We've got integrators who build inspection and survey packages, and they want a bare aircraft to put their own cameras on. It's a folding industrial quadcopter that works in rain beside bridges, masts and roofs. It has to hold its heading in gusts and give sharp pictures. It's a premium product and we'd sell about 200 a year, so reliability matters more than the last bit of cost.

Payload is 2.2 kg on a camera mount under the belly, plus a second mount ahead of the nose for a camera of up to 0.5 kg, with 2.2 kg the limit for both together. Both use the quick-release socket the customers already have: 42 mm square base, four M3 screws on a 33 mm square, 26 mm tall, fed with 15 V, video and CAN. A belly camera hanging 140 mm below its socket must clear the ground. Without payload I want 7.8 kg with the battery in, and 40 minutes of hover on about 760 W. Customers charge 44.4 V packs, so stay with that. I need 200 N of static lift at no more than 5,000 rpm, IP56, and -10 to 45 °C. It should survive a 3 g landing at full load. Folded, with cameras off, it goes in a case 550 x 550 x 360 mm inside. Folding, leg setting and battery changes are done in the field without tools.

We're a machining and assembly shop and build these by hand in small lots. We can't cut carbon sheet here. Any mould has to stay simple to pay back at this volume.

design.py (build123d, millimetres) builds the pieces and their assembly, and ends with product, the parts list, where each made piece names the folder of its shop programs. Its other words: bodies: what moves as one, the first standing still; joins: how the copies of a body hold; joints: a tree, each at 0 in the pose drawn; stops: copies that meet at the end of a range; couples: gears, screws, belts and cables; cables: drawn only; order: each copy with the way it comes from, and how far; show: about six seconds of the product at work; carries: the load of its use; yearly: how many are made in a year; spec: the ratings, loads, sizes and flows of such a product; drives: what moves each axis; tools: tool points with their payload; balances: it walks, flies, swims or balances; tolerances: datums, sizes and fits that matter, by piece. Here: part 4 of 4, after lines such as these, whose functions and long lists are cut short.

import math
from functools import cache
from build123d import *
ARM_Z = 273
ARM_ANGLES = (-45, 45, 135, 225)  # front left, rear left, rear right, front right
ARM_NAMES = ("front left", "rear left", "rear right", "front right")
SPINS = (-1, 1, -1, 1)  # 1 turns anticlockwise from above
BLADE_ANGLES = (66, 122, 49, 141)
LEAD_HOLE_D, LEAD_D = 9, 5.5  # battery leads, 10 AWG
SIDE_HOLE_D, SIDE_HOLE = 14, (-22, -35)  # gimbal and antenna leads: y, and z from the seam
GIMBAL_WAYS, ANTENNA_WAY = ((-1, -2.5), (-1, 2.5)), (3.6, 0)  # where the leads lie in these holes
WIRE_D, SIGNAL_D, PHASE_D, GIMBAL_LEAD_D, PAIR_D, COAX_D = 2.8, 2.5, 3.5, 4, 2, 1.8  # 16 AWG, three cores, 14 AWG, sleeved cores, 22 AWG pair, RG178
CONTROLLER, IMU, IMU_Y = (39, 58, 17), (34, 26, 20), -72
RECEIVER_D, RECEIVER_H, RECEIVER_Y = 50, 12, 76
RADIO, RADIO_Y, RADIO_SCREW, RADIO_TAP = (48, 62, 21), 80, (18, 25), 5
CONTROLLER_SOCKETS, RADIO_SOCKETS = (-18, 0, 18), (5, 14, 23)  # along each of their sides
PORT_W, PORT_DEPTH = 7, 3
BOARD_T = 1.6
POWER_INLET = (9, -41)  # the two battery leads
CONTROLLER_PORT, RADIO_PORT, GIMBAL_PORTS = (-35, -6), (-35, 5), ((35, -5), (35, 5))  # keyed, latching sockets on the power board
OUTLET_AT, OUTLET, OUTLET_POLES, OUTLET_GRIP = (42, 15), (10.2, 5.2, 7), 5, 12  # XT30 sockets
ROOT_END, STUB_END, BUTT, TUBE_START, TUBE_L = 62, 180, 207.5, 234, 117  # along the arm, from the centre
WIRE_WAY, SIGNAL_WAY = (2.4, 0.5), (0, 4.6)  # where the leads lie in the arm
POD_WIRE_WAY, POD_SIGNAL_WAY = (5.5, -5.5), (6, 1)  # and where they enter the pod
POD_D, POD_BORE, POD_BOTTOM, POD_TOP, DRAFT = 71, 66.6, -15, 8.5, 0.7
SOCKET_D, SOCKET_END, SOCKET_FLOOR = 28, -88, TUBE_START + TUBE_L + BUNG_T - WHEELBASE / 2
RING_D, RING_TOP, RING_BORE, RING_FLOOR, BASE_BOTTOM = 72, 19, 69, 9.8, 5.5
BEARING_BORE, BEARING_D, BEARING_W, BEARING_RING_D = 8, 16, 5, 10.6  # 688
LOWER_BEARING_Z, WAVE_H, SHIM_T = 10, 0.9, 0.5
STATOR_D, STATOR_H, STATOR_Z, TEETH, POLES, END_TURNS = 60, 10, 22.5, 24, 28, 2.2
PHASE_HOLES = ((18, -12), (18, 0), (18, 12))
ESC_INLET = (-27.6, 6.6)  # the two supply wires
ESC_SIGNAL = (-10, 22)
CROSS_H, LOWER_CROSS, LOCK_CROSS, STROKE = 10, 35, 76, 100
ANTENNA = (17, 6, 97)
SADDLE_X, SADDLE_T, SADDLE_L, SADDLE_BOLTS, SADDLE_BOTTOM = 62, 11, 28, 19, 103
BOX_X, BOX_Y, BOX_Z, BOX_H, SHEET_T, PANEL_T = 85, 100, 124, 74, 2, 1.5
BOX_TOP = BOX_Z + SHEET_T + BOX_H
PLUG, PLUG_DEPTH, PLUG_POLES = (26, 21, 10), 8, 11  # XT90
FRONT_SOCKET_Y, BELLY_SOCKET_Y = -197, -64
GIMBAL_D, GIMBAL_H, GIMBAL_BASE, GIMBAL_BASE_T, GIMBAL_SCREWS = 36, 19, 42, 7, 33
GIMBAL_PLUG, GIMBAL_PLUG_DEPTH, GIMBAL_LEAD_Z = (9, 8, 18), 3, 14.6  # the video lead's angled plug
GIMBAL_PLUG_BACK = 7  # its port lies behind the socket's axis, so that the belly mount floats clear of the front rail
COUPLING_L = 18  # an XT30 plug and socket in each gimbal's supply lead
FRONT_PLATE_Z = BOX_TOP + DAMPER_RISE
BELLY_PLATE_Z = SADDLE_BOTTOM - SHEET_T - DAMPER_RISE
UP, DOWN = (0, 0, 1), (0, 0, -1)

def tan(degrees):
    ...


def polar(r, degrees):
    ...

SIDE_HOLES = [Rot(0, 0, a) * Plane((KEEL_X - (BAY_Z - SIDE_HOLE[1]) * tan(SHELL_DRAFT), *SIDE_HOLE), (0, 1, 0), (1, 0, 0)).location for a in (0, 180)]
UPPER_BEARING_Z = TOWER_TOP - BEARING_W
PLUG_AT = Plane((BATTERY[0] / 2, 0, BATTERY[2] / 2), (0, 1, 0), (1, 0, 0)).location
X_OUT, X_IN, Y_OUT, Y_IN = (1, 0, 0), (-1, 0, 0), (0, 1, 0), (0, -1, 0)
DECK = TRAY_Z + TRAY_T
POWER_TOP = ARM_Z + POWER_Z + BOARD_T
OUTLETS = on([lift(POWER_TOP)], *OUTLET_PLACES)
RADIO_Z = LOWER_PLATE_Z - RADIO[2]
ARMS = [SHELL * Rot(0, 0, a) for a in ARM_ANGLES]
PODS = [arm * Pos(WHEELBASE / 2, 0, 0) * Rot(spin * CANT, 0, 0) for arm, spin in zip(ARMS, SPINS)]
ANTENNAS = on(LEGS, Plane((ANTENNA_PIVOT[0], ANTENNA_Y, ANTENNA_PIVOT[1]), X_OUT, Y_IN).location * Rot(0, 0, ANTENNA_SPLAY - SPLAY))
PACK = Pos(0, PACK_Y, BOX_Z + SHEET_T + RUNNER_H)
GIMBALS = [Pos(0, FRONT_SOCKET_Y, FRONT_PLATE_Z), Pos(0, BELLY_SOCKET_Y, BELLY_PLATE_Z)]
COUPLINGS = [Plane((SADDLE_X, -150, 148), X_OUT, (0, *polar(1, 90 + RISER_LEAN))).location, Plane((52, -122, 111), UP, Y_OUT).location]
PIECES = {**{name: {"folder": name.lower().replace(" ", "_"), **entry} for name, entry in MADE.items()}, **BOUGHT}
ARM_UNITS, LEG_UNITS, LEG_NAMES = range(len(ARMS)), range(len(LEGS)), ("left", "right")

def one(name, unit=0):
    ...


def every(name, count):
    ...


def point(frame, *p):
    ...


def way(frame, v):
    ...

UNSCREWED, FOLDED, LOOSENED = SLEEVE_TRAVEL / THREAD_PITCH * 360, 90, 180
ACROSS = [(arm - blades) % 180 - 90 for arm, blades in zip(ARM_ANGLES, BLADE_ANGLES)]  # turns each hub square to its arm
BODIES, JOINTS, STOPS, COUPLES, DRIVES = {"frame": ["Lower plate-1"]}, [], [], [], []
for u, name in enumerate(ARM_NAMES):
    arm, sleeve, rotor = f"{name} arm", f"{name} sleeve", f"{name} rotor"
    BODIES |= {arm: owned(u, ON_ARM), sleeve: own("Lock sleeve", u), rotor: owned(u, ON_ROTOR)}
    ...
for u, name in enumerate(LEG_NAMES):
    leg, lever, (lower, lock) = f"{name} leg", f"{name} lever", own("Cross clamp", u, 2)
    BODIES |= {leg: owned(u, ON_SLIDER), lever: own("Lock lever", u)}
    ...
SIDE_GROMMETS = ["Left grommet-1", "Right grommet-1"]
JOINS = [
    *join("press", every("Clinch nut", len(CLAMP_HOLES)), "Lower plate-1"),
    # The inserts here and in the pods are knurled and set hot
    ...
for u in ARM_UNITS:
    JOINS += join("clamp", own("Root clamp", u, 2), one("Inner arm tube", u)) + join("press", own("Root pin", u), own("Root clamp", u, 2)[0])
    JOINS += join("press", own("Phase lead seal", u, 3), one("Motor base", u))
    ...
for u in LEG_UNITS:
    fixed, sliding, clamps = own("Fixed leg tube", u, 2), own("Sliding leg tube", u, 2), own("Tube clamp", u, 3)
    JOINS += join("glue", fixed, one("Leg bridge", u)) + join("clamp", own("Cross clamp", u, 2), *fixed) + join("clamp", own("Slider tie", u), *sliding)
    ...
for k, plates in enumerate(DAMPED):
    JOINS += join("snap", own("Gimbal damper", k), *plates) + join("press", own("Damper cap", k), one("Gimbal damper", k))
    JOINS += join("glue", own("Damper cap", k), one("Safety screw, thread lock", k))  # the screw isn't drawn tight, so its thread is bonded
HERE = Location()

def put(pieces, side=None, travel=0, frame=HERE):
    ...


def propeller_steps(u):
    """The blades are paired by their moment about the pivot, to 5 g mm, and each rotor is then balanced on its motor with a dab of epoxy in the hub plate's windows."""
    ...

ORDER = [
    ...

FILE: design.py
    put(every("Stay spacer", 2), DOWN, 12), put(every("Bracket stay", 2), DOWN, 12), put(every("Stay bolt", 2) + every("Stay screw", 2), DOWN, 25),
    # The gimbals' and antennas' leads go in through the bare side holes with their plugs on; the split grommets follow, and all is plugged up from above
    *[put([SIDE_GROMMETS[u]], UP, 10, SIDE_HOLES[u]) for u in LEG_UNITS], put(every("Arm plug", 4), UP, 60),
    put(["Supply coupling-1"], X_IN, 25), put(["Supply coupling-2"], DOWN, 25),
    *[step for u in ARM_UNITS for step in propeller_steps(u)],
    put(["Battery-1"], Y_OUT, 200), put(["@battery plug"], X_OUT, 25), put(["@door"], Y_OUT, 20), put(every("Door screw", 2), Y_OUT, 15),
    put(["@lid"], UP, 40), put(every("Lid screw", 4), DOWN, 50),
]


# ---------------------------------------------------------------- cables
def run(body, frame, *points):
    return [(body, Vector(point(frame, *p))) for p in points]


def lead(d, colour, *runs, drape=0):
    """A cable along straight runs. Each corner is an arc of 3.3 diameters, or as wide as the drape where there is room."""
    corners = [corner for part in runs for corner in part]
    legs = [b - a for (_, a), (_, b) in zip(corners, corners[1:])]
    through = [(*corners[0], legs[0])]
    for (body, p), before, after in zip(corners[1:], legs, legs[1:]):
        half = tan(before.get_angle(after) / 2)
        back = max(3.3 * d * half, min(drape * half, 0.45 * before.length, 0.45 * after.length))
        through += [(body, p - before.normalized() * back, before), (body, p + after.normalized() * back, after)] if back > 0.5 else [(body, p, after)]
    through += [(*corners[-1], legs[-1])]
    return {"d": d, "finish": f"{colour} rubber", "through": [[body, [round(v, 2) for v in p], [round(v, 3) for v in w.normalized()]] for body, p, w in through]}


PORT_H, GIMBAL_PORT_H = 4.3, 7.7
HINGE_FREE = 35  # the leads bend this far on each side of the hinge
SLACK = ((72, 0), (86, -12), (106, 8), (126, -12), (145, 7), (160, 0))  # they lie in waves in the inner tube, which the fold pulls straight
PORT_Z, PORT_X, PORT_Y = DECK + CONTROLLER[2] / 2, CONTROLLER[0] / 2 - PORT_DEPTH, CONTROLLER[1] / 2 - PORT_DEPTH
SIDE_Y, SIDE_Z = SIDE_HOLE[0], ARM_Z + SIDE_HOLE[1]
RADIO_MID = RADIO_Z + RADIO[2] / 2


def through_arm(u, way_in, way_out):
    """From before the root's bung to the near side of the pod's."""
    (y, z), arm = way_in, f"{ARM_NAMES[u]} arm"
    inner = run("frame", ARMS[u], (ROOT_END - 10, y, z), *[(r, y, z + wave) for r, wave in SLACK], (BUTT - HINGE_FREE, y, z))
    return inner + run(arm, ARMS[u], (BUTT + HINGE_FREE, y, z), (TUBE_START + TUBE_L - 50, y, z)) + run(arm, PODS[u], (SOCKET_FLOOR - 12, *way_out))


def arm_leads(u):
    arm, pod, board = f"{ARM_NAMES[u]} arm", PODS[u], BASE_BOTTOM - BOARD_T
    x, y = (math.copysign(1, v) for v in polar(1, ARM_ANGLES[u]))
    supply = [lead(WIRE_D, colour, run("frame", OUTLETS[u], *[(side * OUTLET_POLES / 2, 0, z) for z in (OUTLET[2] + OUTLET_GRIP, ARM_Z - POWER_TOP + 3 * x * y * side - 3)]),
                   through_arm(u, (side * WIRE_WAY[0], WIRE_WAY[1]), (side * POD_WIRE_WAY[0], POD_WIRE_WAY[1])),
                   run(arm, pod, (SOCKET_FLOOR + 3, side * POD_WIRE_WAY[0], POD_WIRE_WAY[1]), *[(ESC_INLET[0], side * ESC_INLET[1], z) for z in (POD_WIRE_WAY[1], board)]))
              for side, colour in ((1, "red"), (-1, "black"))]
    signal = lead(SIGNAL_D, "white", run("frame", HERE, (x * PORT_X, y * CONTROLLER_SOCKETS[-1], PORT_Z), (x * 31, y * CONTROLLER_SOCKETS[-1], PORT_Z + 1)),
                  through_arm(u, SIGNAL_WAY, POD_SIGNAL_WAY),
                  run(arm, pod, (SOCKET_FLOOR + 4, *POD_SIGNAL_WAY), (-31, 8.8, 0), (-21, 14.3, -8), (*ESC_SIGNAL, -14), (*ESC_SIGNAL, board - PORT_H)))
    phases = [lead(PHASE_D, "#b8642a", run(arm, pod, (*hole, BASE_BOTTOM), (*hole, STATOR_Z - END_TURNS))) for hole in PHASE_HOLES]
    return [*supply, signal, *phases]


def battery_lead(side, colour, *loop):
    """From the plug, forward round the box's corner and up through the keel."""
    x, y, z = point(PACK * PLUG_AT, -side * PLUG_POLES / 2, 0, 1 - PLUG_DEPTH)
    over, inlet = BOX_TOP + SHEET_T + LEAD_D / 2 + 0.3, (side * POWER_INLET[0], POWER_INLET[1])
    return lead(LEAD_D, colour, run("frame", HERE, (x, y, z), (loop[0][0], y, z), *loop, (inlet[0], loop[-1][1], over), (*inlet, over), (*inlet, POWER_TOP - BOARD_T)))


def to_radio(side, socket, x):
    """The first straight of a lead, from one of the radio's side sockets out to x."""
    return [(side * at, RADIO_Y + RADIO_SOCKETS[socket], RADIO_MID) for at in (RADIO[0] / 2 - PORT_DEPTH, x)]


def gimbal_leads(k, sleeve, video, supply, pigtail):
    """The video lead from the radio and the red supply pair from the power board share a sleeve through the left grommet and down beside the box."""
    port, out, (y, z) = GIMBAL_PORTS[k], BOX_X + 5 + 4.5 * k, (SIDE_Y + GIMBAL_WAYS[k][0], SIDE_Z + GIMBAL_WAYS[k][1])
    shared = [(out, y, z), (out, y, 190), (out + 6, -34, 152), *sleeve]
    from_radio = [*to_radio(1, k, 44 + 5 * k), (54, 36, z), (47.4, 8, z), (47.4, y, z)]
    from_board = [(*port, POWER_TOP + GIMBAL_PORT_H), (*port, 251 + 3 * k), (port[0] - 2 * k, y, z + 5), (52, y, z)]
    plug = [point(GIMBALS[k], x, GIMBAL_PLUG_BACK, GIMBAL_LEAD_Z) for x in (GIMBAL_PLUG[0] / 2 + 16, GIMBAL_PLUG[0] / 2)]
    into, out_of = ([point(COUPLINGS[k], 0, 0, z * COUPLING_L) for z in shares] for shares in ((-1, -0.5, 0), (0, 0.5, 1)))
    return [lead(GIMBAL_LEAD_D, "black", run("frame", HERE, *from_radio, *shared, *video, *plug), drape=40),
            *[lead(PAIR_D, "#c0281e", run("frame", HERE, *points), drape=40) for points in ([*from_board, *shared, *supply, *into], [*out_of, *pigtail])]]


def antenna_lead(u):
    side = 1 - 2 * u
    hole = (side * (SIDE_Y + ANTENNA_WAY[0]), SIDE_Z + ANTENNA_WAY[1])
    return lead(COAX_D, "black", run("frame", HERE, *to_radio(side, 2, 54), (side * 54, hole[0] + 16, 249), (side * 54, *hole), (side * 78, *hole), (side * 102, side * -16, 232),
                                     (side * 112, side * -30, 228)), run("frame", ANTENNAS[u], (-6, -3, ANTENNA[1] / 2)))


# Rails. 44.4 V (50.4 V full), 20 A in hover, 28 A with payload and 68 A at most: battery with its own protection, XT90-S plug, two 10 AWG leads, power board. Pulling the plug is the only hard stop.
# From the power board, 44.4 V and 17 A at most: an XT30 plug and two 16 AWG wires to each speed controller, which feeds its motor by three phase leads and lights its own lamp.
# The power board has four converters of 1 A, each with its own fuse and current limit, so that no user can take another down:
# 5 V for the flight controller, which passes it on with CAN to the inertial unit and the satellite receiver; 15 V for the radio; and 15 V for each gimbal socket, by a pair with an XT30 coupling.
# The controller's plug has five poles and the radio's four, so that the controller can't be put on 15 V.
# The flight CAN bus joins only controller and radio. Each gimbal has a lead for video and CAN to a port of its own on the radio. A coaxial lead joins the radio to each antenna.
# Throttle: a three-core lead from the flight controller to each speed controller. The motors have no brake or encoder.
# A pod comes and goes with its three leads: their plugs are drawn one by one through the folded arm, and the slit bungs are put round them from the side.
CABLES = [
    *[cable for u in ARM_UNITS for cable in arm_leads(u)],
    battery_lead(1, "#c0281e", (102.5, -41, 200), (84, -62, 211), (44, -87, 206)), battery_lead(-1, "#e2661c", (108.5, -45, 193), (86, -70, 208), (48, -95, 206)),
    *gimbal_leads(0, [(96, -74, 131), (84, -110, 124)], [(SADDLE_X, -148, 131), (SADDLE_X, -186, 177), (SADDLE_X, -188, 218), (42, FRONT_SOCKET_Y + GIMBAL_PLUG_BACK, 232)],
                  [], [(SADDLE_X + 5, -181, 180), (SADDLE_X + 5, -181, 212), (44, -179, 219), (38, -176, 203), (GIMBAL_BASE / 2, -184, FRONT_PLATE_Z - 4)]),
    *gimbal_leads(1, [(99, -76, 126), (84, -108, 107)], [(34, -108, 107), (34, BELLY_SOCKET_Y + GIMBAL_PLUG_BACK, 106.6)],
                  [(70, -146, 109)], [(32, -99, 96), (GIMBAL_BASE / 2 - 6, -98, BELLY_PLATE_Z - 4), (GIMBAL_BASE / 2 - 6, BELLY_SOCKET_Y - GIMBAL_BASE / 2, BELLY_PLATE_Z - 4)]),
    *[antenna_lead(u) for u in LEG_UNITS],
    lead(SIGNAL_D, "white", run("frame", HERE, (-PORT_X, 0, PORT_Z), (-24, 0, PORT_Z), (*CONTROLLER_PORT, PORT_Z), (*CONTROLLER_PORT, POWER_TOP + PORT_H))),
    lead(SIGNAL_D, "white", run("frame", HERE, (0, -PORT_Y, PORT_Z), (0, -36, PORT_Z), (0, -50, DECK + IMU[2] / 2), (0, IMU_Y + IMU[1] / 2 - PORT_DEPTH, DECK + IMU[2] / 2))),
    lead(SIGNAL_D, "white", run("frame", HERE, (0, PORT_Y, PORT_Z), (0, 34, PORT_Z), (0, RECEIVER_Y - RECEIVER_D / 2, DECK + 4))),
    lead(SIGNAL_D, "white", run("frame", HERE, *to_radio(-1, 0, -RADIO_PORT[0]), (*RADIO_PORT, RADIO_MID), (*RADIO_PORT, POWER_TOP + PORT_H))),
]


def each(part, values, names=ARM_NAMES):
    return {f"{name} {part}": values[k] if isinstance(values, list) else values for k, name in enumerate(names)}


def stowed(share):
    """Both blades of each hub swing in toward the arm."""
    inward = [1 if (blades + turn - arm) % 360 == 90 else -1 for blades, turn, arm in zip(BLADE_ANGLES, ACROSS, ARM_ANGLES)]
    return each("blade 1", [80 * share * side for side in inward]) | each("blade 2", [-80 * share * side for side in inward])


SHOW = [
    {"move": each("rotor", ACROSS) | stowed(1) | each("sleeve.turn", UNSCREWED), "seconds": 0.8},
    {"move": each("arm", FOLDED), "seconds": 0.9},
    {"move": each("arm", 0) | each("lever", LOOSENED, LEG_NAMES), "seconds": 0.9},
    {"move": stowed(0) | each("sleeve.turn", 0) | each("leg", STROKE, LEG_NAMES), "seconds": 0.9},
    {"move": each("lever", 0, LEG_NAMES), "seconds": 0.3},
    {"light": True, "seconds": 0.2},
    {"move": each("rotor", [1080 * spin for spin in SPINS]), "seconds": 1.2},
    {"move": each("rotor", [3600 * spin for spin in SPINS]), "seconds": 1.4, "steady": True},
]

THRUST, PAYLOAD = 50, 2.2  # newtons a rotor, kilograms

product = {
    "name": "Folding industrial quadcopter drone",
    "yearly": 200,  # built by hand to order
    "pieces": PIECES,
    "bodies": BODIES,
    "joins": JOINS,
    "joints": JOINTS,
    "stops": STOPS,
    "couples": COUPLES,
    "drives": DRIVES,
    "tools": [{"on": "Gimbal socket-2", "at": point(GIMBALS[1], 0, 0, -GIMBAL_BASE_T - GIMBAL_H), "payload_kg": PAYLOAD}],
    "balances": True,
    "cables": CABLES,
    "order": ORDER,
    "show": SHOW,
    "carries": [{"on": ["Gimbal socket-2"], "newtons": round(9.81 * PAYLOAD)}],
    "tolerances": {
        "Motor base": {"general": "ISO 2768-mK", "datums": [[RING_D / 2 - 1, 0, POD_TOP]],
                       "features": [{"at": [0, 0, z + BEARING_W / 2], "size": "JS6", "position": 0.03, "ra": 0.8} for z in (LOWER_BEARING_Z, UPPER_BEARING_Z)]},
        "Motor shaft": {"general": "ISO 2768-mK", "features": [{"at": [BEARING_BORE / 2, 0, LOWER_BEARING_Z + BEARING_W / 2], "size": "js6", "ra": 0.8}]},
    },
    "spec": {"grams": 7800, "volts": 44.4, "watts": 760, "ip": 56, "run_hours": 0.66, "celsius": [-10, 45], "rpm": 5000, "use": "outdoor",
             "loads": [{"on": one("Hub base", u), "newtons": THRUST, "way": way(PODS[u], UP)} for u in ARM_UNITS]},
}
